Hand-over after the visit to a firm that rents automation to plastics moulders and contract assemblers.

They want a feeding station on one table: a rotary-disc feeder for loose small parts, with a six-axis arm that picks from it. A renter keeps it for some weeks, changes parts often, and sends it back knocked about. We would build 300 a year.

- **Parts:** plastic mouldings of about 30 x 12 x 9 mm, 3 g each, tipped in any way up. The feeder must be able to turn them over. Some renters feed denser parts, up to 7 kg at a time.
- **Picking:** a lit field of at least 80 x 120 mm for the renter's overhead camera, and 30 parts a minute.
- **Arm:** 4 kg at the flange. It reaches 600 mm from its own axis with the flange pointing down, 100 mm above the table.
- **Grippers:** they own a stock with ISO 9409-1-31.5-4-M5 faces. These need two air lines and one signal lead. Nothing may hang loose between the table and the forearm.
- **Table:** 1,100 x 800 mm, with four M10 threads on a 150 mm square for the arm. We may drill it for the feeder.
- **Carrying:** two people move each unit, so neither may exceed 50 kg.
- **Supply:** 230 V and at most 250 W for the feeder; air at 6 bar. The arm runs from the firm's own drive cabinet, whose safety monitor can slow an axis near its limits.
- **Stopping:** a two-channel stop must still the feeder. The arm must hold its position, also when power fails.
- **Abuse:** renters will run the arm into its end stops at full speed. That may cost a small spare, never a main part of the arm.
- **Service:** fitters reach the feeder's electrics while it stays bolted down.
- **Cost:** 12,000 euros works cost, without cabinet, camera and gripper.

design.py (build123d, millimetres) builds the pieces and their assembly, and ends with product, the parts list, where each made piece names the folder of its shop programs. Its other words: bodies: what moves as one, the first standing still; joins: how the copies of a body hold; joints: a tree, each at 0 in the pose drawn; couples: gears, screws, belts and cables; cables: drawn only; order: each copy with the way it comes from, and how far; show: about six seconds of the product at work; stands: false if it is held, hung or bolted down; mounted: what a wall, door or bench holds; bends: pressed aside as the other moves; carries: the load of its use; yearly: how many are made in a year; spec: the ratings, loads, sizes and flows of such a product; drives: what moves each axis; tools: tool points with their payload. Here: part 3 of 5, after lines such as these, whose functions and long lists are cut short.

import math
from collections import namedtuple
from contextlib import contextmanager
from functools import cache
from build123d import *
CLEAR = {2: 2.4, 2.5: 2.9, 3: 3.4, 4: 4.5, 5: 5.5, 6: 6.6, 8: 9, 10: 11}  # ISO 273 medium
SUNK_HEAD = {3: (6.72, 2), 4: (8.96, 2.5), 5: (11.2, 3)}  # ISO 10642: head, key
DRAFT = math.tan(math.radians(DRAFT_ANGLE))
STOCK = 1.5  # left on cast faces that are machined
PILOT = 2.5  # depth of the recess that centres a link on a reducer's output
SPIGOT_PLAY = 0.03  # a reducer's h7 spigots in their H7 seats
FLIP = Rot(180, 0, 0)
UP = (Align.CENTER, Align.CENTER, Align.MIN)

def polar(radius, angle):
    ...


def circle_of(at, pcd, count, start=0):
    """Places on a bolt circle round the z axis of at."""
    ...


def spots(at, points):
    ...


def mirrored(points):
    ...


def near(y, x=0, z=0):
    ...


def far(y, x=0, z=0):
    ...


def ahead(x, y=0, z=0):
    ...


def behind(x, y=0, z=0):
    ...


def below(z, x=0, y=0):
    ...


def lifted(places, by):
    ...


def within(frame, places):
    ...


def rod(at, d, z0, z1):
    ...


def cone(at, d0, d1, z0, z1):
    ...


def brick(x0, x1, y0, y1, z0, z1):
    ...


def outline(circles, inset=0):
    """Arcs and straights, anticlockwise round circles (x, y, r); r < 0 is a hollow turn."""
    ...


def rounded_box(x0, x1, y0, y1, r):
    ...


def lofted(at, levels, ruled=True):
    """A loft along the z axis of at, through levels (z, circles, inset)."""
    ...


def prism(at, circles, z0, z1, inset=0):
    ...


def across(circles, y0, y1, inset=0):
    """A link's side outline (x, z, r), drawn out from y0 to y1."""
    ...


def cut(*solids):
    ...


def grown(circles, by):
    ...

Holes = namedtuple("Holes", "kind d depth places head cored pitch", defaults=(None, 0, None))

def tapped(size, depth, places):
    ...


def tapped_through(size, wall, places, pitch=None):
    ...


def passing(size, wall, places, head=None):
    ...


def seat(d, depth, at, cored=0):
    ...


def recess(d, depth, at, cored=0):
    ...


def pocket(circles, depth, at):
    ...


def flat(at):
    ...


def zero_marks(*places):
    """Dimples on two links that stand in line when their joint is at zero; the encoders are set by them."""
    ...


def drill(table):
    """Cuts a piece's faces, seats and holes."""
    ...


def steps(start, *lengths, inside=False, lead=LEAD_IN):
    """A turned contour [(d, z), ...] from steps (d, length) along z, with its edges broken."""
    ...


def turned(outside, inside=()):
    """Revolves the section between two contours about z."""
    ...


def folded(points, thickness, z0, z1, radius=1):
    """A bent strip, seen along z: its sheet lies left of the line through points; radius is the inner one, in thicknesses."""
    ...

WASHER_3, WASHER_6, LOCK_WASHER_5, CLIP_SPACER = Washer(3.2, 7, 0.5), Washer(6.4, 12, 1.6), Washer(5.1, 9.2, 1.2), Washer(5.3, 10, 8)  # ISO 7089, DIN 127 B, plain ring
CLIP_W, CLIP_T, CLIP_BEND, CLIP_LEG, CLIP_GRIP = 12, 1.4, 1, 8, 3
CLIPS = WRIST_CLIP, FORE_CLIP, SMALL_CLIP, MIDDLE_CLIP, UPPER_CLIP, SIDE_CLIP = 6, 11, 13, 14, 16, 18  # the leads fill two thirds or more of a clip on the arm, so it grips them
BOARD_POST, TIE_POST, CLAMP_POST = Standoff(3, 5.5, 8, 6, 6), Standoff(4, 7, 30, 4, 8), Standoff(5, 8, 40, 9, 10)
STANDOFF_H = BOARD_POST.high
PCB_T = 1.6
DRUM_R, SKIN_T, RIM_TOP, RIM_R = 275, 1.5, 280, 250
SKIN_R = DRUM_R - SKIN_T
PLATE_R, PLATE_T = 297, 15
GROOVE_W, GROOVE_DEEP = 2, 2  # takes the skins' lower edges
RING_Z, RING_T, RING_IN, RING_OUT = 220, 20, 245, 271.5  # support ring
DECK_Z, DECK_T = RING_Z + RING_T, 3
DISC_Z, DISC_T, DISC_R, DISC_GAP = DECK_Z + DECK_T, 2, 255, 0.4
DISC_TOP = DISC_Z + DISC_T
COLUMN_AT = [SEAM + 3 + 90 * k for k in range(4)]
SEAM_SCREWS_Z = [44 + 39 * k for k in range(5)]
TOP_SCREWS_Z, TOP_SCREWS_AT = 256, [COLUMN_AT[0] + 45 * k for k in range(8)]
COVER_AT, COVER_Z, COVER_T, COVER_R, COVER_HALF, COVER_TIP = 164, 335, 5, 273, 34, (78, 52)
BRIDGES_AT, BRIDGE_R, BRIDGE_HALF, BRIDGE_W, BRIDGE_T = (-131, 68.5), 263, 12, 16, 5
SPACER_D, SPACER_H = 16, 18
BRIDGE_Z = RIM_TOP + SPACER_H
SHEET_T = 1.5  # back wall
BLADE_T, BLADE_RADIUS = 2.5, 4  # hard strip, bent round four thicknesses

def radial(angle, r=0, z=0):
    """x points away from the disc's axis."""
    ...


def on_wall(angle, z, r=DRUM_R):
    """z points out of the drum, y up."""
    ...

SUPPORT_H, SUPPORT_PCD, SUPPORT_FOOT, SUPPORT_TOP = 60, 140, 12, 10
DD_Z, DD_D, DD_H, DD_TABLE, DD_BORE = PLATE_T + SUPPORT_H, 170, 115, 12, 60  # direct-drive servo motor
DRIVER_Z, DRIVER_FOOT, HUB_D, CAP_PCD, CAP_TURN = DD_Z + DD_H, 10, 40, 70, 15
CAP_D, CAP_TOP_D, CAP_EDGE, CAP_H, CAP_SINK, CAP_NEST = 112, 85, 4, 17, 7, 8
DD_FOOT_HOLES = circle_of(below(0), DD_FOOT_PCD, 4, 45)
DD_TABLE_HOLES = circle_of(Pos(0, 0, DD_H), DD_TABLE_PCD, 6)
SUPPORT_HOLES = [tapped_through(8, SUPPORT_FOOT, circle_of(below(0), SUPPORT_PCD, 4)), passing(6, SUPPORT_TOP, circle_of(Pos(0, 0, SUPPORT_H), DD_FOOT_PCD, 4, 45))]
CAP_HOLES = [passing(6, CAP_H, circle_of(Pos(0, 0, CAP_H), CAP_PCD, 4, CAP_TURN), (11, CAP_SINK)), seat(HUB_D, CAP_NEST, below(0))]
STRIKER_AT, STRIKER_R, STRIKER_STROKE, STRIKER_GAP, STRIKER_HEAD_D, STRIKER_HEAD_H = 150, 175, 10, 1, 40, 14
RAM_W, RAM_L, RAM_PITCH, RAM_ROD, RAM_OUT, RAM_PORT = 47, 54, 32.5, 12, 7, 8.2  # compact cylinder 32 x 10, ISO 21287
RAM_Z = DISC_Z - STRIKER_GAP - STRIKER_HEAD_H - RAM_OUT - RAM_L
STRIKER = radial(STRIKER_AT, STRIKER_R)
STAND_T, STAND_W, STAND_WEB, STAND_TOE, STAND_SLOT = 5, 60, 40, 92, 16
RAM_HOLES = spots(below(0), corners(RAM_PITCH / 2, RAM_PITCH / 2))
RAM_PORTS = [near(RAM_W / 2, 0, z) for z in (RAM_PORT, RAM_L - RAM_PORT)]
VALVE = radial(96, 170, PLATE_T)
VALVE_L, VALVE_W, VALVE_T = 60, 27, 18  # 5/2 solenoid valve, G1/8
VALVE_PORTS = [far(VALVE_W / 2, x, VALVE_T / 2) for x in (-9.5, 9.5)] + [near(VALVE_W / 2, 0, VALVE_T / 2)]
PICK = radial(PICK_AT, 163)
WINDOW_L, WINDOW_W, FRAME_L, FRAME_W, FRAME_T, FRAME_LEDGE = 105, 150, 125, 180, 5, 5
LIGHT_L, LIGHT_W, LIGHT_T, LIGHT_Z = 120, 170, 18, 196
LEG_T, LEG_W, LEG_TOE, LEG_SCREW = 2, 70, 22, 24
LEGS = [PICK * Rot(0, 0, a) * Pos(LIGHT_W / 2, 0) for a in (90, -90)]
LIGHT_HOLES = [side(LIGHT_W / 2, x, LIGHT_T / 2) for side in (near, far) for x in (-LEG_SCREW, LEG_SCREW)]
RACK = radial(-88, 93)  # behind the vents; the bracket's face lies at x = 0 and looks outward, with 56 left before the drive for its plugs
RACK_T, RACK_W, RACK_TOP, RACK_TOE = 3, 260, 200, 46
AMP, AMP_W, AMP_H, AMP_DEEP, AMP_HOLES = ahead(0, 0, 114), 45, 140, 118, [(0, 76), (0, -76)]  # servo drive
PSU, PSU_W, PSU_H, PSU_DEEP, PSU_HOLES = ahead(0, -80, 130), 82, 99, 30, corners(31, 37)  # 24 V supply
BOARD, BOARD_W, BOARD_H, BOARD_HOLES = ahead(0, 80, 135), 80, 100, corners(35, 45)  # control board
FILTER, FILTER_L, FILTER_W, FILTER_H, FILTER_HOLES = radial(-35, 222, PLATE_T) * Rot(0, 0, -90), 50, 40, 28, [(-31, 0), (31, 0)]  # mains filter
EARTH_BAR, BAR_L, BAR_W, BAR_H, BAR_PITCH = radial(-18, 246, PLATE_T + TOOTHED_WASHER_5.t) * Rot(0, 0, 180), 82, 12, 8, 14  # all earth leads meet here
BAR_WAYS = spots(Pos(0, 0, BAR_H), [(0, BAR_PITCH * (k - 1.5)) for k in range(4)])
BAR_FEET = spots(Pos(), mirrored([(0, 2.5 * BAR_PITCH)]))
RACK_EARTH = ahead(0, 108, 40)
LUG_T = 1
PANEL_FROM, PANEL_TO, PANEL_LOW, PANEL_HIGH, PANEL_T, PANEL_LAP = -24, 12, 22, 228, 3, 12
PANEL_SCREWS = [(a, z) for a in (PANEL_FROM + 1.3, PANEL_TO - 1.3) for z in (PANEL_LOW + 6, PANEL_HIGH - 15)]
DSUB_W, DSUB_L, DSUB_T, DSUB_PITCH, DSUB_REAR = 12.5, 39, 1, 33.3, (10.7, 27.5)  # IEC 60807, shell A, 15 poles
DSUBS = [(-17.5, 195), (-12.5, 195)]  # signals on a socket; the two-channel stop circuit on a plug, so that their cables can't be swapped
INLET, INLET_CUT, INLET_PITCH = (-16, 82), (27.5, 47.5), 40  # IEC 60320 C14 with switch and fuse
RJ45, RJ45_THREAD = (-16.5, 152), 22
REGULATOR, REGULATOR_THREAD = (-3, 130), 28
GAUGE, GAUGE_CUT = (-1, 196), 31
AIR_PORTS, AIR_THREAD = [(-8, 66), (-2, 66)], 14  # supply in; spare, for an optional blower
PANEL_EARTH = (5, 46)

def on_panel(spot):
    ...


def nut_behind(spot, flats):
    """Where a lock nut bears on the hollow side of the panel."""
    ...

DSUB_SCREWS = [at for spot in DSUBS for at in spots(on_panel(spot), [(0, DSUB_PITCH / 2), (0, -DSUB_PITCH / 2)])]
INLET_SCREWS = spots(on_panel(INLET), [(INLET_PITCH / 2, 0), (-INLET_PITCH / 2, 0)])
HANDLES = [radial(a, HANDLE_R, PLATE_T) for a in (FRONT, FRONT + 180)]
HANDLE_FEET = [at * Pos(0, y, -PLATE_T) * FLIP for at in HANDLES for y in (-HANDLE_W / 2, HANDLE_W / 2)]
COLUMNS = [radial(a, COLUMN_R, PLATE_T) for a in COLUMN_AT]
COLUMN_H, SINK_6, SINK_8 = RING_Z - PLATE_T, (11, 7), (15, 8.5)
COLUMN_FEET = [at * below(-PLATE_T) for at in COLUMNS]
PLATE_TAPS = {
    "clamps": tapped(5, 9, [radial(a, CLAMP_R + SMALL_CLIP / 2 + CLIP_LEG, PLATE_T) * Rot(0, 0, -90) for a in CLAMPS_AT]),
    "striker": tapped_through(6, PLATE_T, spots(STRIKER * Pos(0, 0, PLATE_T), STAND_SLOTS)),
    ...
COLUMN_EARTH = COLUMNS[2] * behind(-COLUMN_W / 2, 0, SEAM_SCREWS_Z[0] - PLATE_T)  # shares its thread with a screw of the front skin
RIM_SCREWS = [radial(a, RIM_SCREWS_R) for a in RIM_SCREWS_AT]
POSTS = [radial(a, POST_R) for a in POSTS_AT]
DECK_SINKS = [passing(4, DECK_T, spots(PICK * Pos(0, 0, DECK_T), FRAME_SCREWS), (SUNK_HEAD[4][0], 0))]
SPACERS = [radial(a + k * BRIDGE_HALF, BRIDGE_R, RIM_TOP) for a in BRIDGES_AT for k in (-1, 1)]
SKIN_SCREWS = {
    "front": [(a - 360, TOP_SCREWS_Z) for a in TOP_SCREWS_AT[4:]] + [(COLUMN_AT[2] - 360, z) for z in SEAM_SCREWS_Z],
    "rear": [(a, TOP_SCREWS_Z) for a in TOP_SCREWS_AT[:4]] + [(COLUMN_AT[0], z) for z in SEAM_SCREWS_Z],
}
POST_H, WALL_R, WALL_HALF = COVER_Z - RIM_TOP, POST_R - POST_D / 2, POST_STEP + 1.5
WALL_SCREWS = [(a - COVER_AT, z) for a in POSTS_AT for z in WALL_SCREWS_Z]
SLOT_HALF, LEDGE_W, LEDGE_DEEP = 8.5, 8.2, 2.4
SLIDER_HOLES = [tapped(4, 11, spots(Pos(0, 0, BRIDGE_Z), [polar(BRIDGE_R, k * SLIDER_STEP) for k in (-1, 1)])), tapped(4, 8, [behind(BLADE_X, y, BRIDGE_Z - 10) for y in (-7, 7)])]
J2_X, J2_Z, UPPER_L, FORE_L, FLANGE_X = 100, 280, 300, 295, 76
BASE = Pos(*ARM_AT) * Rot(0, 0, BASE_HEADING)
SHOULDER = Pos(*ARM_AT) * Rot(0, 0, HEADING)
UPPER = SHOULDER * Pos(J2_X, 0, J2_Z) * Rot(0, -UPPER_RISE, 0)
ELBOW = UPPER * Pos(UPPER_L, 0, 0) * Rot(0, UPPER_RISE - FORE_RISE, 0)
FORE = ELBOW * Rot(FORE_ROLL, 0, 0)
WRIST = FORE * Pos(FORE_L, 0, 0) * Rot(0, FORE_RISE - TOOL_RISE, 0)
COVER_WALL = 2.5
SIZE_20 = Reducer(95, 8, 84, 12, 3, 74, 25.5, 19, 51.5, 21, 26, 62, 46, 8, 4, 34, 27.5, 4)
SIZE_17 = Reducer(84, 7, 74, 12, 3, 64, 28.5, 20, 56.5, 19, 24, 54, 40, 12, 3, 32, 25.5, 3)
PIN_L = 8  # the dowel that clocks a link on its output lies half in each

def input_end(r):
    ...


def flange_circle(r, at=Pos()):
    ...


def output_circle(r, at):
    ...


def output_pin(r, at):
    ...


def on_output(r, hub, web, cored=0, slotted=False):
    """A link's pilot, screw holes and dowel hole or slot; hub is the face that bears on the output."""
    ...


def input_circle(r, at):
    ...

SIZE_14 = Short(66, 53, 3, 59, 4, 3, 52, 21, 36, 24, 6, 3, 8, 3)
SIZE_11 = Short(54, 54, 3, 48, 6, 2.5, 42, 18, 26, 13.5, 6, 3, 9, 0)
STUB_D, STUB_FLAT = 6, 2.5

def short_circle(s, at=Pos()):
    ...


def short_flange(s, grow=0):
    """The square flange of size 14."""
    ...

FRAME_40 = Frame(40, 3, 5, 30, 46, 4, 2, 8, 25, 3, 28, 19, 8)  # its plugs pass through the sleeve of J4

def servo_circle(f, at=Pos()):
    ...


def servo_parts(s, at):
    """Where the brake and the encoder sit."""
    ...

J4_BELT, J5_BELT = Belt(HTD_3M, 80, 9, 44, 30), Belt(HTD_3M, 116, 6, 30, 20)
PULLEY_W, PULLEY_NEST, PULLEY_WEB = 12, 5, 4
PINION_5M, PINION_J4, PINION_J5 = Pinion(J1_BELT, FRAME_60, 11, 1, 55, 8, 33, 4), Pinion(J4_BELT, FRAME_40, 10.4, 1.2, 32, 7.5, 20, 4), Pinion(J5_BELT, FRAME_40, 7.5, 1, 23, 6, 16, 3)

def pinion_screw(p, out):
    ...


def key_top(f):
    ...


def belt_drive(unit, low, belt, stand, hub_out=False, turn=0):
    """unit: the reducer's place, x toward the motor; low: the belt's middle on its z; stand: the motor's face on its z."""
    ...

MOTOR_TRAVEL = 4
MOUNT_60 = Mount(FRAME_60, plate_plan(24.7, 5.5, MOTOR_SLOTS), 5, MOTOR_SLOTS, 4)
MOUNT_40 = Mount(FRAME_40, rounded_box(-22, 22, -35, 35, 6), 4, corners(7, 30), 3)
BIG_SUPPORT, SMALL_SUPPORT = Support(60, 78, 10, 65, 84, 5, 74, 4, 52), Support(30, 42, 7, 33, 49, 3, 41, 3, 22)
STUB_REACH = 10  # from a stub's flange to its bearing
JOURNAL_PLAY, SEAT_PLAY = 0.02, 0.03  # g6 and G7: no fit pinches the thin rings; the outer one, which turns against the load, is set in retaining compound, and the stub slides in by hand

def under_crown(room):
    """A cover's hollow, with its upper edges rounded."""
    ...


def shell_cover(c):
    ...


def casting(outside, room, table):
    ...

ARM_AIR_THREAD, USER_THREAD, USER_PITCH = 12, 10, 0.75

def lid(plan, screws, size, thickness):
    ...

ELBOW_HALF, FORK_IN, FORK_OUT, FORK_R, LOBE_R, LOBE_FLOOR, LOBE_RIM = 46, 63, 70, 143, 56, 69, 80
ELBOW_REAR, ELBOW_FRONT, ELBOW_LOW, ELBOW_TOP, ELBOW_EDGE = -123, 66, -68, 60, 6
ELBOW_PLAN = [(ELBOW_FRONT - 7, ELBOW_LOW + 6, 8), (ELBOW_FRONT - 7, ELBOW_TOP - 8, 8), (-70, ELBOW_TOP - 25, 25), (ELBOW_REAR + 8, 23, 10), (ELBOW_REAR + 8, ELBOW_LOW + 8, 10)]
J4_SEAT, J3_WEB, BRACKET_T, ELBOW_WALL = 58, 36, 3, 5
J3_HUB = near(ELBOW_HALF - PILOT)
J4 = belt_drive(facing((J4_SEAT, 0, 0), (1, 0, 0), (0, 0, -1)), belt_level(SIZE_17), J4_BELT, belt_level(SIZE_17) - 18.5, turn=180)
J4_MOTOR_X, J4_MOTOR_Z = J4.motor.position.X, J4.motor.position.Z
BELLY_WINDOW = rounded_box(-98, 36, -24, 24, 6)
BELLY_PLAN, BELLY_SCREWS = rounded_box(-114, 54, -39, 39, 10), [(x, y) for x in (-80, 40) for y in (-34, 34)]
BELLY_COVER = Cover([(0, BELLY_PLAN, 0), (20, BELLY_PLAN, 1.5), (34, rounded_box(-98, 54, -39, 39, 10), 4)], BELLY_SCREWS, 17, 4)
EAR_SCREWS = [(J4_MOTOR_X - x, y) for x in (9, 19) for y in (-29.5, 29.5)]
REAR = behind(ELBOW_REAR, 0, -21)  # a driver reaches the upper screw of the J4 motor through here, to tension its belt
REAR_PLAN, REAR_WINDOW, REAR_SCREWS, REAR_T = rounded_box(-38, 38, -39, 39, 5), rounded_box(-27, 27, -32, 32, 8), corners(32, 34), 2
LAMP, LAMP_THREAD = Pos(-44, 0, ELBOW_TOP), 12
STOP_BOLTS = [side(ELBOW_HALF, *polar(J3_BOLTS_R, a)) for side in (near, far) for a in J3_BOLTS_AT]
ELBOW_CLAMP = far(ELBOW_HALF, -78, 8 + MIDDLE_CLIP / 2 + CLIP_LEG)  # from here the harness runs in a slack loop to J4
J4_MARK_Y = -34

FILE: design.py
ELBOW_HOLES = [
    flat(near(ELBOW_HALF)),
    *on_output(SIZE_20, J3_HUB, ELBOW_HALF - PILOT - J3_WEB + STOCK, SIZE_20.shaft + 3),
    tapped(8, 13, STOP_BOLTS),
    flat(far(ELBOW_HALF)),
    seat(BIG_SUPPORT.od + SEAT_PLAY, BIG_SUPPORT.width, far(ELBOW_HALF), BIG_SUPPORT.od - 6),
    recess(58, 3, far(3 - J3_WEB), SIZE_20.shaft + 3),
    recess(SIZE_17.od + 1, ELBOW_FRONT + 1 - J4_SEAT, ahead(ELBOW_FRONT + 1), SIZE_17.body - 4),
    seat(SIZE_17.body, 11, J4.unit, SIZE_17.body - 4),
    tapped(3, 7, flange_circle(SIZE_17, J4.unit)),
    flat(below(ELBOW_LOW)),
    tapped_through(4, 8, spots(below(ELBOW_LOW), BELLY_SCREWS + EAR_SCREWS)),
    flat(REAR),
    pocket(REAR_WINDOW, 8, REAR),
    tapped_through(3, 7, spots(REAR, REAR_SCREWS)),
    tapped_through(LAMP_THREAD, 7, [LAMP], pitch=1),
    passing(5, ELBOW_WALL, [ELBOW_CLAMP]),
    zero_marks(*[Pos(x, J4_MARK_Y, ELBOW_TOP - 0.7) for x in (0, ELBOW_FRONT - 9)]),  # of J3 and J4
]


@cache
def elbow_outside():
    flank, side = ELBOW_HALF - ELBOW_EDGE, ELBOW_HALF + STOCK
    with BuildPart() as elbow:
        add(lofted(near(0), [(y, ELBOW_PLAN, inset) for y, inset in ((-side, ELBOW_EDGE + STOCK), (-flank, flank * DRAFT), (0, 0), (flank, flank * DRAFT), (side, ELBOW_EDGE + STOCK))]))
    return elbow.part


@cache
def elbow_room():
    plan = [(J4_SEAT - 18, ELBOW_LOW + 16, 8), (J4_SEAT - 18, ELBOW_TOP - 14, 8), (-70, ELBOW_TOP - 25, 19), (ELBOW_REAR + 13, 21, 7), (ELBOW_REAR + 14, ELBOW_LOW + 16, 8)]
    with BuildPart() as room:
        add(lofted(near(0), [(y, plan, inset) for y, inset in ((ELBOW_WALL - ELBOW_HALF, 4), (-37, 0), (37, 0), (ELBOW_HALF - ELBOW_WALL, 4))]))
        cut(rod(near(0), 62, J3_WEB - STOCK, 50), rod(far(0), 92, 33, 50), *[rod(at, 16, -19, 0) for at in STOP_BOLTS])
        add([rod(near(0), SIZE_20.shaft + 3, 30, 52), rod(far(0), BIG_SUPPORT.od - 6, 30, 52), rod(J4.unit, SIZE_17.body - 4, -30, 12), prism(below(ELBOW_LOW), BELLY_WINDOW, -20, 5)])
    return room.part


def make_elbow():
    return casting(elbow_outside(), elbow_room(), ELBOW_HOLES)


def make_elbow_cover():
    return shell_cover(BELLY_COVER)


def make_rear_plate():
    return lid(REAR_PLAN, REAR_SCREWS, 3, REAR_T)


def make_lamp():
    with BuildPart() as lamp:
        turned([(LAMP_THREAD, -14), (LAMP_THREAD, 0), (15, 0), (15, 2), (14, 2), (13, 5), (9, 7.5), (4, 8.5)])
    return lamp.part


BRACKET_UP, BRACKET_DOWN, BRACKET_HALF, EAR_IN, EAR_OUT, EAR_L = J4_MOTOR_Z + 23, J4_MOTOR_Z - 25, 23, 25, 34, 25
EAR_LINE, EAR_ROOT, J4_TRAVEL = [(J4_MOTOR_X + BRACKET_T, BRACKET_DOWN), (J4_MOTOR_X + BRACKET_T, ELBOW_LOW), (J4_MOTOR_X - EAR_L, ELBOW_LOW)], 11, 2
J4_SLOTS = [at.position for at in servo_circle(FRAME_40, J4.motor)]


def make_motor_bracket():
    with BuildPart() as bracket:
        add([near(0) * folded(EAR_LINE, BRACKET_T, *y) for y in ((EAR_IN, EAR_OUT), (-EAR_OUT, -EAR_IN))])
        with BuildSketch(Plane.YZ.offset(J4_MOTOR_X)):
            with Locations((0, BRACKET_DOWN)):
                Rectangle(2 * BRACKET_HALF, BRACKET_UP - BRACKET_DOWN, align=(Align.CENTER, Align.MIN))
                Rectangle(2 * EAR_IN, EAR_ROOT, align=(Align.CENTER, Align.MIN))
            with Locations((0, J4_MOTOR_Z)):
                SlotCenterToCenter(J4_TRAVEL, FRAME_40.pilot + 0.4, rotation=90, mode=Mode.SUBTRACT)
            with Locations(*[(spot.Y, spot.Z) for spot in J4_SLOTS]):
                SlotCenterToCenter(J4_TRAVEL, CLEAR[4], rotation=90, mode=Mode.SUBTRACT)
        extrude(amount=BRACKET_T)
        drill([passing(4, BRACKET_T, spots(Pos(0, 0, ELBOW_LOW), EAR_SCREWS))])
    return bracket.part


NUT_PLATE, NUT_PLATE_T = J4.motor * Pos(0, 0, BRACKET_T), 3  # slides with the motor, so that its screws are tightened from behind alone
NUT_PLATE_HOLES = [tapped_through(4, NUT_PLATE_T, servo_circle(FRAME_40, Pos(0, 0, NUT_PLATE_T)))]


def make_nut_plate():
    ends = [(at.position.X, at.position.Y, 4.5) for at in servo_circle(FRAME_40)]
    with BuildPart() as plate:
        with BuildSketch():
            add(Face(outline([ends[0], (*polar(1, 135), 14), ends[1], (*polar(1, -45), 14)])))
            Circle(PINION_J4.hub_d / 2 + 1, mode=Mode.SUBTRACT)
        extrude(amount=NUT_PLATE_T)
        drill(NUT_PLATE_HOLES)
    return plate.part


# ---------------------------------------------------------------- forearm
J4_OUT = J4_SEAT + SIZE_17.out
J4_HUB = behind(J4_OUT)
FORE_REAR, FORE_WEB, FORE_HALF, FORE_HIGH, FORE_CROTCH = J4_OUT - PILOT, 85, 47, 51, 208
FORE_ROOM = FORE_WEB + STOCK  # the web is cast so thick, and milled flat under the screws of J4 and the sleeve's collar
PRONG_IN, BOSS_IN, BOSS_R, CHANNEL_FLOOR, WRIST_HALF = 35, 27, 36, 38.5, 25
FORE_CORNER, CUP_ROOM, RELIEF_FROM = 14, 36, 21  # the rear corners pass the upper arm as J4 rolls; the prongs stand back from the wrist's cup
FORE_NOSE = [(200, 10 - FORE_HIGH, 10), (270, -126, -90), (FORE_L, 0, 37), (270, 126, -90), (200, FORE_HIGH - 10, 10)]
FORE_PLAN = [*FORE_NOSE, *[(FORE_REAR - 2 + FORE_CORNER, k * (FORE_HIGH - FORE_CORNER), FORE_CORNER) for k in (1, -1)]]
FORE_SCREWS = mirrored([(FORE_L + 32, 0), (FORE_L - 10, 31), (FORE_CROTCH + 1, 42), (81, 0)])
HUMP_FRONT, HUMP_HALF, HUMP_TOP, PORTS_Z = 112, 24, 66, 59
HUMP_PLAN = [(HUMP_FRONT - 2, 45, 3), (HUMP_FRONT - 2, HUMP_TOP - 3, 3), (96, HUMP_TOP - 12, 12), (FORE_REAR + 4, 47, 3)]
TOOL_AIR, TOOL_USER = [ahead(HUMP_FRONT, y, PORTS_Z) for y in (-14.5, 14.5)], ahead(HUMP_FRONT, 0, PORTS_Z)
J5_OUT, J5_BELT_Y, J5_MOTOR_Y = 17, 42.5, 28
J5_FACE = J5_OUT + SIZE_14.out
J5 = belt_drive(Pos(FORE_L, 0) * Rot(0, 180, 0) * far(-J5_FACE), J5_FACE - J5_BELT_Y, J5_BELT, J5_FACE - J5_MOTOR_Y, hub_out=True)
J5_FLANGE, J5_STUB = J5.unit * below(SIZE_14.flange), far(WRIST_HALF + STUB_REACH, FORE_L)
CHANNEL = rounded_box(180, FORE_L, -18, 18, 8)  # for the belt and the leads
ACCESS, ACCESS_D = ahead(FORE_CROTCH), 47  # a driver reaches the screws of J4 through here
FORE_WALL = 4
FORE_CLAMP = Pos(102, -FORE_CLIP / 2 - CLIP_LEG, FORE_WALL - FORE_HIGH + CLAMP_POST.high) * Rot(0, 0, 180)  # on a post; it keeps the twist of J4 off the plugs and barbs
POST_SCREW = FORE_CLAMP * below(-CLAMP_POST.high - FORE_WALL - 1)
# The phases and brake of J6, its encoder and the tool's lead unplug here. Each plug is 11.7 across its corners and latch, and passes the sleeve of J4
COUPLER_L, COUPLER_W, COUPLER_H = 24, 8, 7
POWER_COUPLER, ENCODER_COUPLER, TOOL_COUPLER = COUPLERS = [Pos(153, y, FORE_WALL - FORE_HIGH) for y in (28, 16, 4)]
WRIST_CLAMP = Pos(179, -6, FORE_WALL - FORE_HIGH) * Rot(0, 0, 90)  # keeps the twist of J5 off the couplers
CLIP_SCREW = WRIST_CLAMP * below(-FORE_WALL - 1)
FOREARM_HOLES = [
    flat(near(FORE_HALF)),
    pocket(CHANNEL, FORE_HALF - CHANNEL_FLOOR, near(FORE_HALF)),
    pocket(short_flange(SIZE_14, 0.5), FORE_HALF - PRONG_IN, near(FORE_HALF, FORE_L)),
    seat(SIZE_14.body, PRONG_IN - BOSS_IN + 1, J5_FLANGE, SIZE_14.body - 4),
    tapped_through(3, PRONG_IN - BOSS_IN, short_circle(SIZE_14, J5_FLANGE)),
    pocket(grown(MOUNT_40.plan, MOTOR_TRAVEL / 2), 3, J5.plate * Pos(0, 0, 3)),
    tapped(3, 7, spots(J5.plate, MOUNT_40.slots)),
    tapped(3, 7, spots(near(FORE_HALF), FORE_SCREWS)),
    flat(far(FORE_HALF)),
    pocket(rounded_box(FORE_WEB, FORE_WEB + 22, -35, 35, 10.5), FORE_HALF + SIZE_17.out_pcd / 2 + 4, far(FORE_HALF)),
    recess(SMALL_SUPPORT.flange + 2, FORE_HALF - PRONG_IN, far(FORE_HALF, FORE_L), SMALL_SUPPORT.flange - 2),
    seat(SMALL_SUPPORT.pilot, PRONG_IN - BOSS_IN + 1, J5_STUB, SMALL_SUPPORT.pilot - 4),
    tapped_through(3, PRONG_IN - BOSS_IN, circle_of(J5_STUB, SMALL_SUPPORT.pcd, 4, 45)),
    tapped(3, 7, spots(far(FORE_HALF), FORE_SCREWS)),
    flat(behind(FORE_REAR)),
    *on_output(SIZE_17, J4_HUB, FORE_WEB - J4_OUT),
    recess(SIZE_17.shaft + 2, 2, behind(J4_OUT)),
    seat(SIZE_17.shaft - 2, 7, behind(J4_OUT + 2)),
    pocket(rounded_box(HUMP_FRONT, HUMP_FRONT + 14, -HUMP_HALF - 7, HUMP_HALF + 7, 6.5), HUMP_TOP - FORE_HIGH - 1.3, Pos(0, 0, HUMP_TOP)),
    tapped_through(5, 6, TOOL_AIR),
    tapped_through(USER_THREAD, 6, [TOOL_USER], USER_PITCH),
    passing(5, FORE_WALL + 1, [POST_SCREW, CLIP_SCREW], (SUNK_HEAD[5][0], 0)),
    zero_marks(Pos(FORE_WEB + 3, J4_MARK_Y, FORE_HIGH + 0.3), Pos(FORE_L, -BOSS_IN - 3.5, BOSS_R - 1)),  # of J4 and J5
]


@cache
def forearm_outside():
    with BuildPart() as forearm:
        add(lofted(near(0), [(y, FORE_PLAN, inset) for y, inset in ((-FORE_HALF - STOCK, 0), (0, -1.1), (FORE_HALF + STOCK, 0))]))
        add(lofted(near(0), [(y, HUMP_PLAN, inset) for y, inset in ((-HUMP_HALF, 2), (2 - HUMP_HALF, 0.5), (0, 0), (HUMP_HALF - 2, 0.5), (HUMP_HALF, 2))]))
    return forearm.part

@cache
def forearm_room():
    with BuildPart() as room:
        add(across(rounded_box(FORE_ROOM, FORE_CROTCH - 5, FORE_WALL - FORE_HIGH, FORE_HIGH - FORE_WALL, 10), -40, 40))
        add([across(rounded_box(FORE_ROOM, FORE_CROTCH - 11, -39, 39, 8), -52, 52), across([(HUMP_FRONT - 9, 40, 3), (HUMP_FRONT - 9, HUMP_TOP - 6.5, 3), (96, HUMP_TOP - 12, 8.5), (FORE_ROOM + 3, 40, 3)], -20, 20)])
        cut(*[prism(J5.plate, rounded_box(-13, 13, *z, 3), -11, STOCK) for z in ((25, 60), (-60, -25))])  # lugs for the motor plate
        add(rod(ACCESS, ACCESS_D, -10, 5))
        fork = brick(FORE_CROTCH, FORE_L + 60, -PRONG_IN, PRONG_IN, -70, 70) + [brick(FORE_CROTCH, FORE_L + 60, -CUP_ROOM, CUP_ROOM, *z) for z in ((RELIEF_FROM, 70), (-70, -RELIEF_FROM))]
        add(fork - [rod(side(0, FORE_L), 2 * BOSS_R - 2, BOSS_IN, 40) for side in (near, far)])
        add([prism(near(0), CHANNEL, CHANNEL_FLOOR + STOCK, 52, STOCK), prism(far(0), CHANNEL, CHANNEL_FLOOR, 52)])
        add([rod(J5_FLANGE, SIZE_14.body - 4, -15, 17), rod(J5_STUB, SMALL_SUPPORT.pilot - 4, -15, 5), rod(J5_STUB, SMALL_SUPPORT.flange - 2, STOCK, 17)])
    return room.part


def make_forearm():
    return casting(forearm_outside(), forearm_room(), FOREARM_HOLES)


def make_access_plug():
    with BuildPart() as plug:
        ribs = [point for z in (-7, -4.5, -2) for point in ((ACCESS_D - 4, z - 0.9), (ACCESS_D + 0.6, z), (ACCESS_D + 0.6, z + 0.6), (ACCESS_D - 4, z + 0.6))]  # the hole bends them back
        turned([*ribs, (ACCESS_D - 4, 0), (ACCESS_D + 5, 0), (ACCESS_D + 3, 1.5)])
        cut(rod(Pos(), ACCESS_D - 7, -8, 0))
    return plug.part


def make_wrist_coupler():
    with BuildPart() as coupler:
        Box(COUPLER_L, COUPLER_W, COUPLER_H, align=UP)
        add(brick(-5, 3, -2, 2, COUPLER_H, COUPLER_H + 1.5))  # latch
    return coupler.part


FORE_COVER_PLAN = [*FORE_NOSE, *[(FORE_REAR + FORE_CORNER, k * (FORE_HIGH - FORE_CORNER), FORE_CORNER) for k in (1, -1)]]
BULGE_H = 13
BULGE_FOOT = [(194, -45, 4), (214, -25, 4), (214, 25, 4), (194, 45, 4), (FORE_REAR + 14, 36, 13), (FORE_REAR + 14, -36, 13)]
BULGE_TOP = [(188, -32, 4), (194, -24, 4), (194, 24, 4), (188, 32, 4), (FORE_WEB + 5, 32, 4), (FORE_WEB + 5, -32, 4)]


def forearm_cover_outside():
    with BuildPart() as cover:
        add([lofted(Pos(), [(0, FORE_COVER_PLAN, 0), (COVER_WALL, FORE_COVER_PLAN, 0.1)]), lofted(Pos(), [(COVER_WALL, BULGE_FOOT, 0), (BULGE_H, BULGE_TOP, 0)])])
        cut(*[cone(at, 7, 7.6, COVER_WALL, BULGE_H) for at in spots(Pos(), FORE_SCREWS)])
    return cover.part


def make_forearm_cover():
    with BuildPart() as cover:
        add(forearm_cover_outside())
        cut(under_crown(lofted(Pos(), [(0, BULGE_FOOT, 2), (BULGE_H - COVER_WALL, BULGE_TOP, 1)])) - [cone(at, 11, 11.6, -1, BULGE_H) for at in spots(Pos(), FORE_SCREWS)])
        cut(*[rod(at, CLEAR[3], 0, COVER_WALL) for at in spots(Pos(), FORE_SCREWS)])
    return cover.part


# ---------------------------------------------------------------- wrist and tool flange
WRIST_PLAN, CUP_D, CUP_FROM, CUP_TO = [(36, -19, 4), (36, 19, 4), (0, 0, 35)], 68, 37.5, 61.5
J5_WEB, J6_SEAT, STACK_X, STACK_L = 12.5, 46, 33, 8
STATOR_D, STATOR_BORE, COIL_D, COIL_L, AIR_GAP, ROTOR_BORE = 40, 25.5, 36, 3.6, 0.4, 17  # frameless motor 40 x 8
SEAL_D, SEAL_SHAFT, SEAL_W = 62, 50, 5  # DIN 3760
# The brake of J6 sits behind the winding, on two ears; its lining rides on flats of the rotor's hub, and its back carries the encoder
BRAKE_D, BRAKE_L, BRAKE_FRONT, BRAKE_EAR, BRAKE_EAR_T, BRAKE_PCD, BRAKE_FOOT = 28, 14, STACK_X - COIL_L - 0.9, 6, 1.5, 32.5, 24
BRAKE_REAR, LINING_D, LINING_T, LINING_X = BRAKE_FRONT - BRAKE_L, 24, 2, BRAKE_FRONT - 3.5
BRAKE_SCREWS = circle_of(ahead(BRAKE_FOOT), BRAKE_PCD, 2, 45)
ENCODER, ENCODER_HOLES = behind(BRAKE_REAR - 2), [(-6.7, 0), (6.7, 0)]  # the board is narrow, so that the screws of J5 pass it
LEAD_WAY, LEAD_WAY_D = 14.5, 10  # cored above and below the brake; the phases pass the upper one
J5_HUB, J6 = near(J5_OUT), ahead(J6_SEAT)
TIE_FOOT = far(-J5_WEB)  # the leads of J6 are tied to a post on the axis of J5, which keeps its twist off winding and encoder
TIE, TIE_W = TIE_FOOT * Pos(0, 0, TIE_POST.high - 4.5), 2.5
TIED = [(*polar((TIE_POST.flats + d) / 2, a), d / 2) for a, d in ((-90, 3), (-30, 2), (30, 3))]  # phases, brake and encoder
TIE_LOOP = [(0, 0, TIE_POST.flats / math.sqrt(3)), *TIED]
GREASE_PORT = Rot(35, 0, 0) * Pos(52, 0, CUP_D / 2)
EAR_POCKETS = Holes("recess", BRAKE_EAR + 0.5, STACK_X - BRAKE_FOOT, lifted(BRAKE_SCREWS, STACK_X - BRAKE_FOOT))
WRIST_HOLES = [
    flat(ahead(CUP_TO)),
    seat(SEAL_D, SEAL_W, ahead(CUP_TO), SIZE_11.od - 4),
    seat(SIZE_11.od, CUP_TO - SEAL_W - J6_SEAT, ahead(CUP_TO - SEAL_W), SIZE_11.od - 4),
    seat(STATOR_D, J6_SEAT - STACK_X, J6, COIL_D - 6),
    recess(COIL_D + 1, STACK_X - BRAKE_FRONT, ahead(STACK_X), COIL_D - 6),
    seat(BRAKE_D, BRAKE_L + 0.5, ahead(BRAKE_FRONT), BRAKE_D - 4),
    tapped(2.5, 6, short_circle(SIZE_11, J6)),
    recess(SIZE_14.body + 1, WRIST_HALF - J5_OUT - PILOT, near(WRIST_HALF), SIZE_14.body - 3),
    *on_output(SIZE_14, J5_HUB, J5_OUT - J5_WEB + STOCK),
    seat(SMALL_SUPPORT.od + SEAT_PLAY, SMALL_SUPPORT.width, far(WRIST_HALF), SMALL_SUPPORT.od - 4),
    recess(32, 3, far(3 - J5_WEB)),
    tapped_through(TIE_POST.size, J5_OUT - J5_WEB, [TIE_FOOT]),
    tapped(2, 5.5, BRAKE_SCREWS),
    tapped_through(4, 7, [GREASE_PORT]),
    zero_marks(Pos(0, 4 - WRIST_HALF, WRIST_PLAN[2][2] - 0.5), below(-CUP_D / 2, CUP_TO - SEAL_W - 2)),  # of J5 and J6
]


@cache
def wrist_outside():
    with BuildPart() as wrist:
        add(lofted(near(0), [(y, WRIST_PLAN, inset) for y, inset in ((-WRIST_HALF, 1.5), (1 - WRIST_HALF, 0.6), (0, 0), (WRIST_HALF - 1, 0.6), (WRIST_HALF, 1.5))]))
        add([cone(ahead(0), 40, CUP_D - 3, CUP_FROM - 1, CUP_FROM), cone(ahead(0), CUP_D - 3, CUP_D, CUP_FROM, CUP_FROM + 1.5), rod(ahead(0), CUP_D, CUP_FROM + 1.5, CUP_TO + STOCK), cone(ahead(0), CUP_D, 40, CUP_TO + STOCK, CUP_TO + STOCK + 1)])
    return wrist.part


@cache
def wrist_room():
    with BuildPart() as room:
        add([rod(far(0), SMALL_SUPPORT.od - 4, STOCK - J5_WEB, 30), rod(near(0), SIZE_14.body - 3, J5_OUT + PILOT + STOCK, 30)])
        add([rod(ahead(0), 20, 0, 40), rod(ahead(0), BRAKE_D - 4, BRAKE_REAR + STOCK, 40), rod(ahead(0), COIL_D - 6, STACK_X - 2, 50), rod(ahead(0), SIZE_11.od - 4, J6_SEAT + STOCK, CUP_TO + 4)])
        add([rod(ahead(0, 0, z), LEAD_WAY_D, 0, STACK_X - 1) for z in (-LEAD_WAY, LEAD_WAY)])
    return room.part


def make_wrist():
    return casting(wrist_outside(), wrist_room(), [*WRIST_HOLES, EAR_POCKETS])


def make_cable_tie():
    with BuildPart() as tie:
        add([prism(Pos(), TIE_LOOP, 0, TIE_W, -1), brick(-8.5, -4.5, -2.2, 2.2, -1, TIE_W + 1)])
        cut(prism(Pos(), TIE_LOOP, 0, TIE_W))
    return tie.part


def make_frameless_stator():
    with BuildPart() as stator:
        turned(steps(-COIL_L, (COIL_D, COIL_L), (STATOR_D, STACK_L), (COIL_D, COIL_L), lead=0.2), [(STATOR_BORE, -COIL_L), (STATOR_BORE, STACK_L + COIL_L)])
    return stator.part


def make_frameless_rotor():
    with BuildPart() as rotor:
        turned([(STATOR_BORE - 2 * AIR_GAP, 0), (STATOR_BORE - 2 * AIR_GAP, STACK_L)], [(ROTOR_BORE, 0), (ROTOR_BORE, STACK_L)])
    return rotor.part


MAGNET_D, MAGNET_T, HUB_REAR, HUB_FRONT, HUB_COLLAR = 6, 2.5, BRAKE_REAR, J6_SEAT - 0.4, 20
HUB_NOSE, HUB_NECK, HUB_FLATS, NECK_X, FLATS_L = 8.5, 12, 10, LINING_X - 1, 6
HUB_OUT = steps(HUB_REAR, (HUB_NOSE, NECK_X - HUB_REAR), (HUB_NECK, STACK_X - NECK_X), (ROTOR_BORE - 0.04, STACK_L), (HUB_COLLAR, HUB_FRONT - STACK_X - STACK_L), lead=0.3)
HUB_SCREW = ahead(HUB_COLLAR / 2, 0, (HUB_FRONT + STACK_X + STACK_L) / 2)
HUB_HOLES = [Holes("ream", STUB_D, HUB_FRONT - HUB_REAR, [Pos(0, 0, HUB_FRONT)]), tapped_through(3, (HUB_COLLAR - STUB_D) / 2, [HUB_SCREW])]


def make_rotor_hub():
    with BuildPart() as hub:
        turned(HUB_OUT)
        with Locations(*mirrored([(0, (HUB_FLATS + HUB_NECK) / 2)])), Locations((0, 0, NECK_X)):
            Box(HUB_NECK, HUB_NECK, FLATS_L, align=UP, mode=Mode.SUBTRACT)
        drill(HUB_HOLES)
    return hub.part


def make_encoder_magnet():
    with BuildPart() as magnet:
        Cylinder(MAGNET_D / 2 - 0.02, MAGNET_T, align=UP)
    return magnet.part


def make_wrist_brake():
    with BuildPart() as brake:
        add([rod(ahead(0), BRAKE_D - SPIGOT_PLAY, BRAKE_REAR, BRAKE_FRONT), *[rod(at, BRAKE_EAR, 0, BRAKE_EAR_T) for at in BRAKE_SCREWS], *[rod(at, 4, -2, 0) for at in spots(ENCODER, ENCODER_HOLES)]])
        cut(rod(ahead(0), HUB_NOSE + 0.6, BRAKE_REAR, BRAKE_FRONT), rod(ahead(0), HUB_NECK + 1, NECK_X - 0.5, BRAKE_FRONT), rod(ahead(LINING_X), LINING_D + 1, -0.1, LINING_T + 0.1))  # drawn released
        cut(*[rod(at, CLEAR[2], 0, BRAKE_EAR_T) for at in BRAKE_SCREWS], *[rod(at, 2, -5.5, 0) for at in spots(ENCODER, ENCODER_HOLES)])
    return brake.part


def make_brake_lining():
    with BuildPart() as lining:
        with BuildSketch():
            Circle(HUB_NECK / 2 + 0.05)
            Rectangle(LINING_D, HUB_FLATS + 0.05, mode=Mode.INTERSECT)
        bore = extrude(amount=LINING_T, mode=Mode.PRIVATE)
        Cylinder(LINING_D / 2, LINING_T, align=UP)
        cut(bore)
    return lining.part


def make_wrist_encoder():
    with BuildPart() as encoder:
        add([prism(Pos(), rounded_box(-9, 9, -3, 3, 1), 0, PCB_T), brick(-2.5, 2.5, -2.5, 2.5, -1, 0), brick(1, 4.5, -3, 3, PCB_T, PCB_T + 3)])  # board, sensor and socket
        cut(*[rod(at, 2.2, 0, PCB_T) for at in spots(Pos(), ENCODER_HOLES)])
    return encoder.part


def make_shaft_seal():
    with BuildPart() as seal:
        turned([(SEAL_D, 0), (SEAL_D, SEAL_W)], [(SEAL_D - 3, 0), (SEAL_D - 3, SEAL_W - 1.5), (SEAL_SHAFT + 3, SEAL_W - 1.5), (SEAL_SHAFT + 3, 1), (SEAL_SHAFT, 1.5), (SEAL_SHAFT + 1, SEAL_W)])
    return seal.part


J6_OUT, TOOL_PCD, TOOL_RECESS, TOOL_DEEP, SKIRT_FROM = J6_SEAT + SIZE_11.out, 31.5, 20, 8, 55  # ISO 9409-1-31.5-4-M5; 5 of the recess stay free above the screws
TOOL_OUT = steps(SKIRT_FROM, (SEAL_SHAFT, CUP_TO + 0.5 - SKIRT_FROM), (CUP_D, FLANGE_X - CUP_TO - 0.5), lead=0.8)
TOOL_FACE = Pos(0, 0, FLANGE_X)
TOOL_SCREWS = output_circle(SIZE_11, TOOL_FACE * Pos(0, 0, -TOOL_DEEP))
TOOL_HOLES = [
    recess(SIZE_11.body + 2, J6_OUT - PILOT - SKIRT_FROM, below(SKIRT_FROM)),
    seat(SIZE_11.out_d, PILOT, below(J6_OUT - PILOT)),
    seat(TOOL_RECESS, TOOL_DEEP, TOOL_FACE),
    passing(3, FLANGE_X - TOOL_DEEP - J6_OUT, TOOL_SCREWS),
    tapped(5, 8, circle_of(TOOL_FACE, TOOL_PCD, 4)),  # blind, so that nothing passes the seal
    Holes("ream", 5, 8, circle_of(TOOL_FACE, TOOL_PCD, 1, 315)),
    zero_marks(near(CUP_D / 2, 0, CUP_TO + 3.5)),
]


def make_tool_flange():
    with BuildPart() as flange:
        turned(TOOL_OUT)
        drill(TOOL_HOLES)
    return flange.part


# ================================================================ ASSEMBLY
# The steps below stand in the order of assembly; they give each copy its place and its body.
# Set screws, and the screws of reducers, pulleys, motors and the striker, go in with medium thread locker.
Link = namedtuple("Link", "body frame")
FEEDER, DISC, RAM = Link("frame", Pos()), Link("disc", Pos()), Link("striker", Pos())
FOOT_LINK, LINK_1, LINK_2, LINK_3 = Link("frame", BASE), Link("shoulder", SHOULDER), Link("upper arm", UPPER), Link("elbow", ELBOW)
LINK_4, LINK_5, LINK_6 = Link("forearm", FORE), Link("wrist", WRIST), Link("flange", WRIST)
PLACES, BODIES, ORDER, JOINS, JOINTS, COUPLES, DRIVES = {}, {"frame": []}, [[]], [], [], [], []
SCREW_KINDS = {"Cap screw": "ISO4762", "Button screw": "ISO7380", "Countersunk screw": "ISO10642", "Set screw": "ISO4026"}


def standard_of(name):
    kind, size = name.rsplit(" ", 1)
    return f"{SCREW_KINDS[kind]} {size}"


def xyz(vector):
    return [round(v, 4) for v in vector]


def heading(at, way=(0, 0, 1)):
    return xyz((at * Pos(*way)).position - at.position)


def copy(link, name, at=Pos()):
    PLACES.setdefault(name, []).append(link.frame * at)
    label = f"{name}-{len(PLACES[name])}"
    BODIES.setdefault(link.body, []).append(label)
    return label


def put(labels, at=Pos(), travel=300, way=(0, 0, 1)):
    """One step: the copies come from way, in the frame at."""
    ORDER[-1].append({"put": labels, "from": heading(at, way), "travel": travel})
    return labels[0]


def lead_in(link, name, at, *path):
    """A copy that comes in by several straight moves, given from its place outward in its own frame."""
    label = copy(link, name, at)
    ORDER[-1].append({"put": [label], "path": [heading(link.frame * at, leg) for leg in path]})
    return label


def fit(link, name, *places, travel=300, way=(0, 0, 1)):
    """Copies that come in along their own z, or way."""
    labels = [copy(link, name, at) for at in places or [Pos()]]
    ways = [heading(link.frame * at, way) for at in places or [Pos()]]
    for k, first in enumerate(ways):
        if first not in ways[:k]:
            ORDER[-1].append({"put": [label for label, other in zip(labels, ways) if other == first], "from": first, "travel": travel})
    return labels[0] if len(labels) == 1 else labels


def screw(link, name, places, proud=0):
    return fit(link, name, *lifted(places, proud), travel=float(name.split("x")[-1]) + 20)


@contextmanager
def group(name, at=Pos(), travel=300, way=(0, 0, 1), path=None):
    """What is built aside, and then put in as one."""
    ORDER.append([])
    yield
    inner = ORDER.pop()
    move = {"path": [heading(at, leg) for leg in path]} if path else {"from": heading(at, way), "travel": travel}
    ORDER[-1] += [{"group": name, "steps": inner}, {"put": ["@" + name], **move}]


def hinge(name, on, moves, at, span=None):
    JOINTS.append({"name": name, "type": "hinge", "on": on, "moves": moves, "at": xyz(at.position), "axis": heading(at), **({"range": span} if span else {})})


def drive(joint, stator, rotor, rated, peak, speed, brake=False):
    DRIVES.append({"joint": joint, "by": [stator, rotor], "rated": rated, "peak": peak, "speed": speed, "brake": brake})


def earth(*places):
    """Lugs on bare or plated metal."""
    fit(FEEDER, "Earth lug", *places, travel=40)
    fit(FEEDER, "Lock washer M5", *lifted(places, LUG_T), travel=40)
    screw(FEEDER, "Cap screw M5x8", places, LUG_T + LOCK_WASHER_5.t)


def earth_stud(link, outside, inside):
    """A screw through a plate, with the lug under a nut behind it."""
    screw(link, "Button screw M5x10", [outside])
    for name, at in zip(("Earth lug", "Lock washer M5", "Nut M5"), spots(inside, [(0, 0, z) for z in (0, LUG_T, LUG_T + LOCK_WASHER_5.t)])):
        fit(link, name, at, travel=30)


def clinch(sheet, places):
    JOINS.extend([nut, sheet, "press"] for nut in fit(FEEDER, "Clinch nut M4", *places, travel=20))


def clamp_on(at, d):
    """The clamp whose screw stands on at: its cables run along x, on the side of -y."""
    return at * Rot(0, 0, 90) * Pos(-d / 2 - CLIP_LEG, 0)


def clamps(link, d, places, screw_name):
    fit(link, f"Cable clamp {d}", *[clamp_on(at, d) for at in places], travel=40)
    screw(link, screw_name, places, CLIP_GRIP)


def wall_clamp(link, at, wall, *path):
    """A clamp inside a casting, on a screw from outside; clamp and nut come in along path."""
    inside, legs = at * below(-wall), [heading(link.frame, leg) for leg in path]
    ORDER[-1].append({"put": [copy(link, f"Cable clamp {MIDDLE_CLIP}", clamp_on(inside, MIDDLE_CLIP))], "path": legs})
    screw(link, "Button screw M5x16", [at])
    ORDER[-1].append({"put": [copy(link, "Nut M5", inside * Pos(0, 0, CLIP_GRIP))], "path": legs})


def pads(link, name, places, casting):
    JOINS.extend([pad, casting, "glue"] for pad in fit(link, name, *places, travel=30))


DOWN = (0, 0, -1)

# ---------------------------------------------------------------- feeder
fit(FEEDER, "Base plate")
with group("disc motor"):
    motor = Pos(0, 0, DD_Z)
    unit = [copy(FEEDER, "Disc motor stator", motor), copy(FEEDER, "Disc motor encoder", motor), copy(DISC, "Disc motor rotor", motor)]
    put(unit)
    fit(FEEDER, "Motor support", Pos(0, 0, PLATE_T), way=DOWN)
    screw(FEEDER, "Cap screw M6x20", within(motor, DD_FOOT_HOLES), SUPPORT_TOP)
screw(FEEDER, "Cap screw M8x16", SUPPORT_HOLES[0].places, -SINK_8[1])
fit(DISC, "Driving flange", Pos(0, 0, DRIVER_Z))
screw(DISC, "Cap screw M6x20", within(motor, DD_TABLE_HOLES), DRIVER_FOOT)
hinge("disc", "frame", "disc", motor)
drive("disc", unit[0], unit[2], 8, 20, 720)

with group("striker"):
    ram = STRIKER * Pos(0, 0, RAM_Z)
    unit = [copy(FEEDER, "Striker cylinder", ram), copy(RAM, "Striker rod", ram)]
    put(unit)
    fit(FEEDER, "Striker bracket", STRIKER, way=DOWN)
    screw(FEEDER, "Cap screw M6x16", within(ram, RAM_HOLES), STAND_T)
    fit(FEEDER, "Push-in fitting 6", *within(ram, RAM_PORTS), travel=30)
    fit(RAM, "Striker head", ram * Pos(0, 0, RAM_L + RAM_OUT), travel=30)
screw(FEEDER, "Cap screw M6x16", PLATE_TAPS["striker"].places, STAND_T)
JOINTS.append({"name": "striker", "type": "slide", "on": "frame", "moves": "striker", "at": xyz(ram.position), "axis": [0, 0, 1], "range": [0, STRIKER_STROKE]})
drive("striker", *unit, 480, 480, 1000)  # at 6 bar; a part leaves the disc for a jump of 50

with group("valve"):
    fit(FEEDER, "Striker valve", VALVE)
    fit(FEEDER, "Push-in fitting 6", *within(VALVE, VALVE_PORTS), travel=30)
screw(FEEDER, "Cap screw M3x25", PLATE_TAPS["valve"].places, VALVE_T)
clamps(FEEDER, SMALL_CLIP, PLATE_TAPS["clamps"].places, "Button screw M5x10")

with group("backlight"):
    light = PICK * Pos(0, 0, LIGHT_Z)
    fit(FEEDER, "Backlight", light)
    fit(FEEDER, "Backlight leg", *LEGS, way=(1, 0, 0))
    screw(FEEDER, "Cap screw M4x8", within(light, LIGHT_HOLES), LEG_T)
screw(FEEDER, "Cap screw M5x10", PLATE_TAPS["legs"].places, LEG_T)

with group("electrics"):
    clinch(fit(FEEDER, "Driver bracket", RACK), [at * below(-RACK_T) for at in spots(RACK * AMP, AMP_HOLES)])
    fit(FEEDER, "Servo drive", RACK * AMP)
    screw(FEEDER, "Cap screw M4x10", spots(RACK * AMP, AMP_HOLES), 4)
    fit(FEEDER, "Power supply", RACK * PSU)
    screw(FEEDER, "Cap screw M3x6", [at * FLIP for at in spots(RACK * PSU, PSU_HOLES)], RACK_T)
    fit(FEEDER, "Standoff", *spots(RACK * BOARD, BOARD_HOLES), travel=30)
    fit(FEEDER, "Control board", RACK * BOARD * Pos(0, 0, STANDOFF_H))
    screw(FEEDER, "Cap screw M3x6", spots(RACK * BOARD, BOARD_HOLES), STANDOFF_H + PCB_T)
    earth(RACK * RACK_EARTH)
screw(FEEDER, "Cap screw M5x10", PLATE_TAPS["rack"].places, RACK_T)
fit(FEEDER, "Mains filter", FILTER)
screw(FEEDER, "Cap screw M4x8", PLATE_TAPS["filter"].places, 1)
fit(FEEDER, "Toothed washer M5", *PLATE_TAPS["earth"].places, travel=30)  # their teeth bite through the anodising
fit(FEEDER, "Earth bar", EARTH_BAR)
screw(FEEDER, "Cap screw M5x16", within(EARTH_BAR, BAR_FEET), BAR_H)
EARTH_WAYS = within(EARTH_BAR, BAR_WAYS)
earth(*EARTH_WAYS)

with group("bowl"):  # screwed together on the bench, where a straight driver reaches under the ring
    fit(FEEDER, "Support ring", Pos(0, 0, RING_Z))
    fit(FEEDER, "Column", *COLUMNS, way=DOWN)
    screw(FEEDER, "Cap screw M6x25", lifted(COLUMNS, COLUMN_H), RING_T - SINK_6[1])
    with group("deck"):
        fit(FEEDER, "Deck", Pos(0, 0, DECK_Z))
        frame = fit(FEEDER, "Window frame", PICK * Pos(0, 0, DECK_Z - FRAME_T), way=DOWN)
        screw(FEEDER, "Countersunk screw M4x8", DECK_SINKS[0].places, DECK_Z)
        JOINS.append([fit(FEEDER, "Window", PICK * Pos(0, 0, DECK_Z)), frame, "glue"])
    fit(DISC, "Disc", Pos(0, 0, DISC_Z))
    fit(FEEDER, "Right rim")
    fit(FEEDER, "Left rim")
    fit(FEEDER, "Rim insert")
    screw(FEEDER, "Cap screw M5x35", [at * below(RING_Z) for at in RIM_SCREWS])
    fit(FEEDER, "Cover post", *lifted(POSTS, RIM_TOP))
    screw(FEEDER, "Cap screw M6x70", [at * below(RING_Z) for at in POSTS])
    earth(COLUMN_EARTH)
screw(FEEDER, "Cap screw M6x20", COLUMN_FEET, -SINK_6[1])
fit(FEEDER, "Handle", *HANDLES, way=(1, 0, 0))
screw(FEEDER, "Cap screw M6x20", HANDLE_FEET, -SINK_6[1])
fit(DISC, "Cap", Pos(0, 0, DISC_TOP))
screw(DISC, "Cap screw M6x25", CAP_HOLES[0].places, DISC_TOP - CAP_SINK)
fit(FEEDER, "Bridge spacer", *SPACERS)
for number, angle in enumerate(BRIDGES_AT, 1):
    with group(f"deflector {number}"):
        fit(FEEDER, "Bridge", radial(angle, 0, BRIDGE_Z))
        fit(FEEDER, "Slider", radial(angle), way=DOWN)
        screw(FEEDER, "Cap screw M4x12", within(radial(angle), SLIDER_HOLES[0].places), BRIDGE_T - LEDGE_DEEP)
        fit(FEEDER, "Blade", radial(angle), way=(-1, 0, 0))
        screw(FEEDER, "Button screw M4x8", within(radial(angle), SLIDER_HOLES[1].places), BLADE_T)
screw(FEEDER, "Cap screw M6x35", SPACERS, SPACER_H + BRIDGE_T)
fit(FEEDER, "Back wall", radial(COVER_AT))
screw(FEEDER, "Button screw M4x8", [radial(COVER_AT) * on_wall(*spot, WALL_R - SHEET_T) * FLIP for spot in WALL_SCREWS])
fit(FEEDER, "Cover", radial(COVER_AT, 0, COVER_Z))
fit(FEEDER, "Washer M6", *lifted(POSTS, COVER_Z + COVER_T), travel=30)
screw(FEEDER, "Cap screw M6x16", POSTS, COVER_Z + COVER_T + WASHER_6.t)

# Panel and skins come off from outside, with the handles in place and the feeder bolted down: the front skin straight up, and then the rear one, which first steps back to clear its nuts.
with group("rear skin", radial(COLUMN_AT[1]), path=[(0, 0, GROOVE_DEEP + 0.3), (3.5, 0, 0), (0, 0, 360)]):
    half = fit(FEEDER, "Rear skin")
    JOINS.append([fit(FEEDER, "Seam strip", radial(COLUMN_AT[2]), way=(-1, 0, 0), travel=30), half, "weld"])
    clinch(half, [on_wall(*spot, SKIN_R - 0.03) * FLIP for spot in PANEL_SCREWS])
with group("front skin", travel=360):
    half = fit(FEEDER, "Front skin")
    JOINS.append([fit(FEEDER, "Seam strip", radial(COLUMN_AT[0]), way=(-1, 0, 0), travel=30), half, "weld"])
for name, chosen in (("Button screw M5x16", [TOP_SCREWS_Z]), ("Button screw M5x12", SEAM_SCREWS_Z)):
    screw(FEEDER, name, [on_wall(a, z) for half in SKIN_SCREWS.values() for a, z in half if z in chosen])
with group("panel", radial((PANEL_FROM + PANEL_TO) / 2), 100, (1, 0, 0)):
    panel = fit(FEEDER, "Connection panel")
    fit(FEEDER, "D-sub socket", on_panel(DSUBS[0]), travel=40)
    fit(FEEDER, "D-sub plug", on_panel(DSUBS[1]), travel=40)
    fit(FEEDER, "Screw lock", *lifted(DSUB_SCREWS, DSUB_T), travel=30)
    fit(FEEDER, "Washer M3", *lifted(INLET_SCREWS, -WASHER_3.t), travel=20)  # they carry the inlet's flat ears on the curved panel
    fit(FEEDER, "Mains inlet", on_panel(INLET), travel=50)
    screw(FEEDER, "Button screw M3x8", INLET_SCREWS, 3)
    fit(FEEDER, "Network socket", on_panel(RJ45), travel=50)
    fit(FEEDER, "Lock nut M22", nut_behind(RJ45, 27), travel=40)
    fit(FEEDER, "Regulator", on_panel(REGULATOR), way=DOWN, travel=60)
    fit(FEEDER, "Lock nut M28", on_panel(REGULATOR), travel=50)
    JOINS.append([fit(FEEDER, "Pressure gauge", on_panel(GAUGE), travel=50), panel, "snap"])
    fit(FEEDER, "Air bulkhead 6", *map(on_panel, AIR_PORTS), travel=40)
    fit(FEEDER, "Lock nut M14", *[nut_behind(spot, 17) for spot in AIR_PORTS], travel=30)
    earth_stud(FEEDER, on_panel(PANEL_EARTH), nut_behind(PANEL_EARTH, 10))
screw(FEEDER, "Button screw M4x8", [on_panel(spot) for spot in PANEL_SCREWS])


# ---------------------------------------------------------------- arm
def reducer(name, r, d, fixed, moving, spun, hub):
    """A reducer in one step, with the dowel in its output; hub is the moving link's face on it."""
    unit = [copy(fixed, f"{name} housing", d.unit), copy(moving, f"{name} output", hub * FLIP * Pos(0, 0, -r.out)), copy(spun, f"{name} input", d.unit)]
    put(unit)
    JOINS.append([fit(moving, f"Dowel {r.pin}x{PIN_L}", output_pin(r, hub) * below(PIN_L / 2), travel=20), unit[1], "press"])
    return unit


def hollow_unit(joint, r, ratio, d, fixed, moving, hub, pulley, way):
    """A hollow reducer with its pulley; way is where it comes from, along its own z."""
    spun, seat_at = Link(f"{joint} input", fixed.frame), d.unit * Pos(0, 0, input_end(r))
    with group(f"{joint} reducer", fixed.frame * d.unit, way=(0, 0, way)):
        unit = reducer(f"{joint} reducer", r, d, fixed, moving, spun, hub)
        wheel = fit(spun, pulley, seat_at, way=DOWN)
        screw(spun, "Cap screw M3x8", input_circle(r, seat_at * FLIP), PULLEY_WEB)
    geared(joint, ratio, fixed, d.unit, unit)
    return wheel


def geared(joint, ratio, fixed, at, unit):
    hinge(f"{joint} input", fixed.body, f"{joint} input", fixed.frame * at)
    COUPLES.append({"follows": f"{joint} input", "drive": joint, "ratio": -ratio, "between": [unit[2], unit[1]], "unit": True})


def servo(joint, s, d, link):
    """The motor, in one step; it gives its stator and its rotor."""
    brake, encoder = servo_parts(s, d.motor)
    unit = [copy(link, f"{joint} motor stator", d.motor), copy(Link(f"{joint} motor", link.frame), f"{joint} motor rotor", d.rotor), copy(link, f"{joint} motor encoder", encoder)]
    put([*unit, copy(link, f"{joint} motor brake", brake)])
    hinge(f"{joint} motor", link.body, f"{joint} motor", link.frame * d.motor)
    return unit[:2]


def motor_pulley(joint, name, p, d, link, length):
    spun = Link(f"{joint} motor", link.frame)
    pinion = put([copy(spun, name, d.pinion)], link.frame * d.motor, 60)
    screw(spun, f"Set screw M{p.screw}x{length}", [d.pinion * pinion_screw(p, key_top(p.frame) + length)])
    return pinion

def belt(joint, d, link, pinion, wheel):
    band = copy(link, f"{joint} belt", d.belt)
    ORDER[-1].append({"put": [band], "in_place": "wound"})  # the endless belt is laid over its pulleys and tensioned by sliding the motor
    COUPLES.append({"follows": f"{joint} motor", "drive": f"{joint} input", "between": [pinion, wheel], "belt": band})


def large_motor(joint, s, d, link, wheel, way, plate="Motor plate", m=MOUNT_60):
    with group(f"{joint} motor", link.frame * d.motor, way=(0, 0, way)):
        unit = servo(joint, s, d, link)
        fit(link, plate, d.plate, travel=50)
        screw(link, "Cap screw M5x12", servo_circle(s.frame, d.plate * FLIP), s.frame.flange)
        pinion = motor_pulley(joint, "Motor pulley 5M", PINION_5M, d, link, 8)
    screw(link, "Cap screw M4x12", spots(d.plate * (Pos(0, 0, m.thick) if way > 0 else FLIP), m.slots))
    belt(joint, d, link, pinion, wheel)
    return unit


def bearing(name, s, at, housing, link, shaft_body):
    """Bonded into the link's far side; at is the seat's mouth."""
    rings = [copy(link, f"{name} outer ring", at * Pos(0, 0, -s.width)), copy(Link(shaft_body, link.frame), f"{name} inner ring", at * Pos(0, 0, -s.width))]
    put(rings, link.frame * at, 60)
    JOINS.append([rings[0], housing, "glue"])


def stub(name, s, at, link, screw_name):
    fit(link, name, at, travel=80)
    screw(link, screw_name, circle_of(at, s.pcd, 4, 45), s.flange_t)


def covers(link, name, c, places, screw_name):
    fit(link, name, *places, travel=80)
    screw(link, screw_name, [spot for at in places for spot in spots(at, c.screws)], c.floor)


ALONG = (1, 0, 0)
ORDER.append([])  # the arm is built aside
arm_foot = fit(FOOT_LINK, "Arm base")
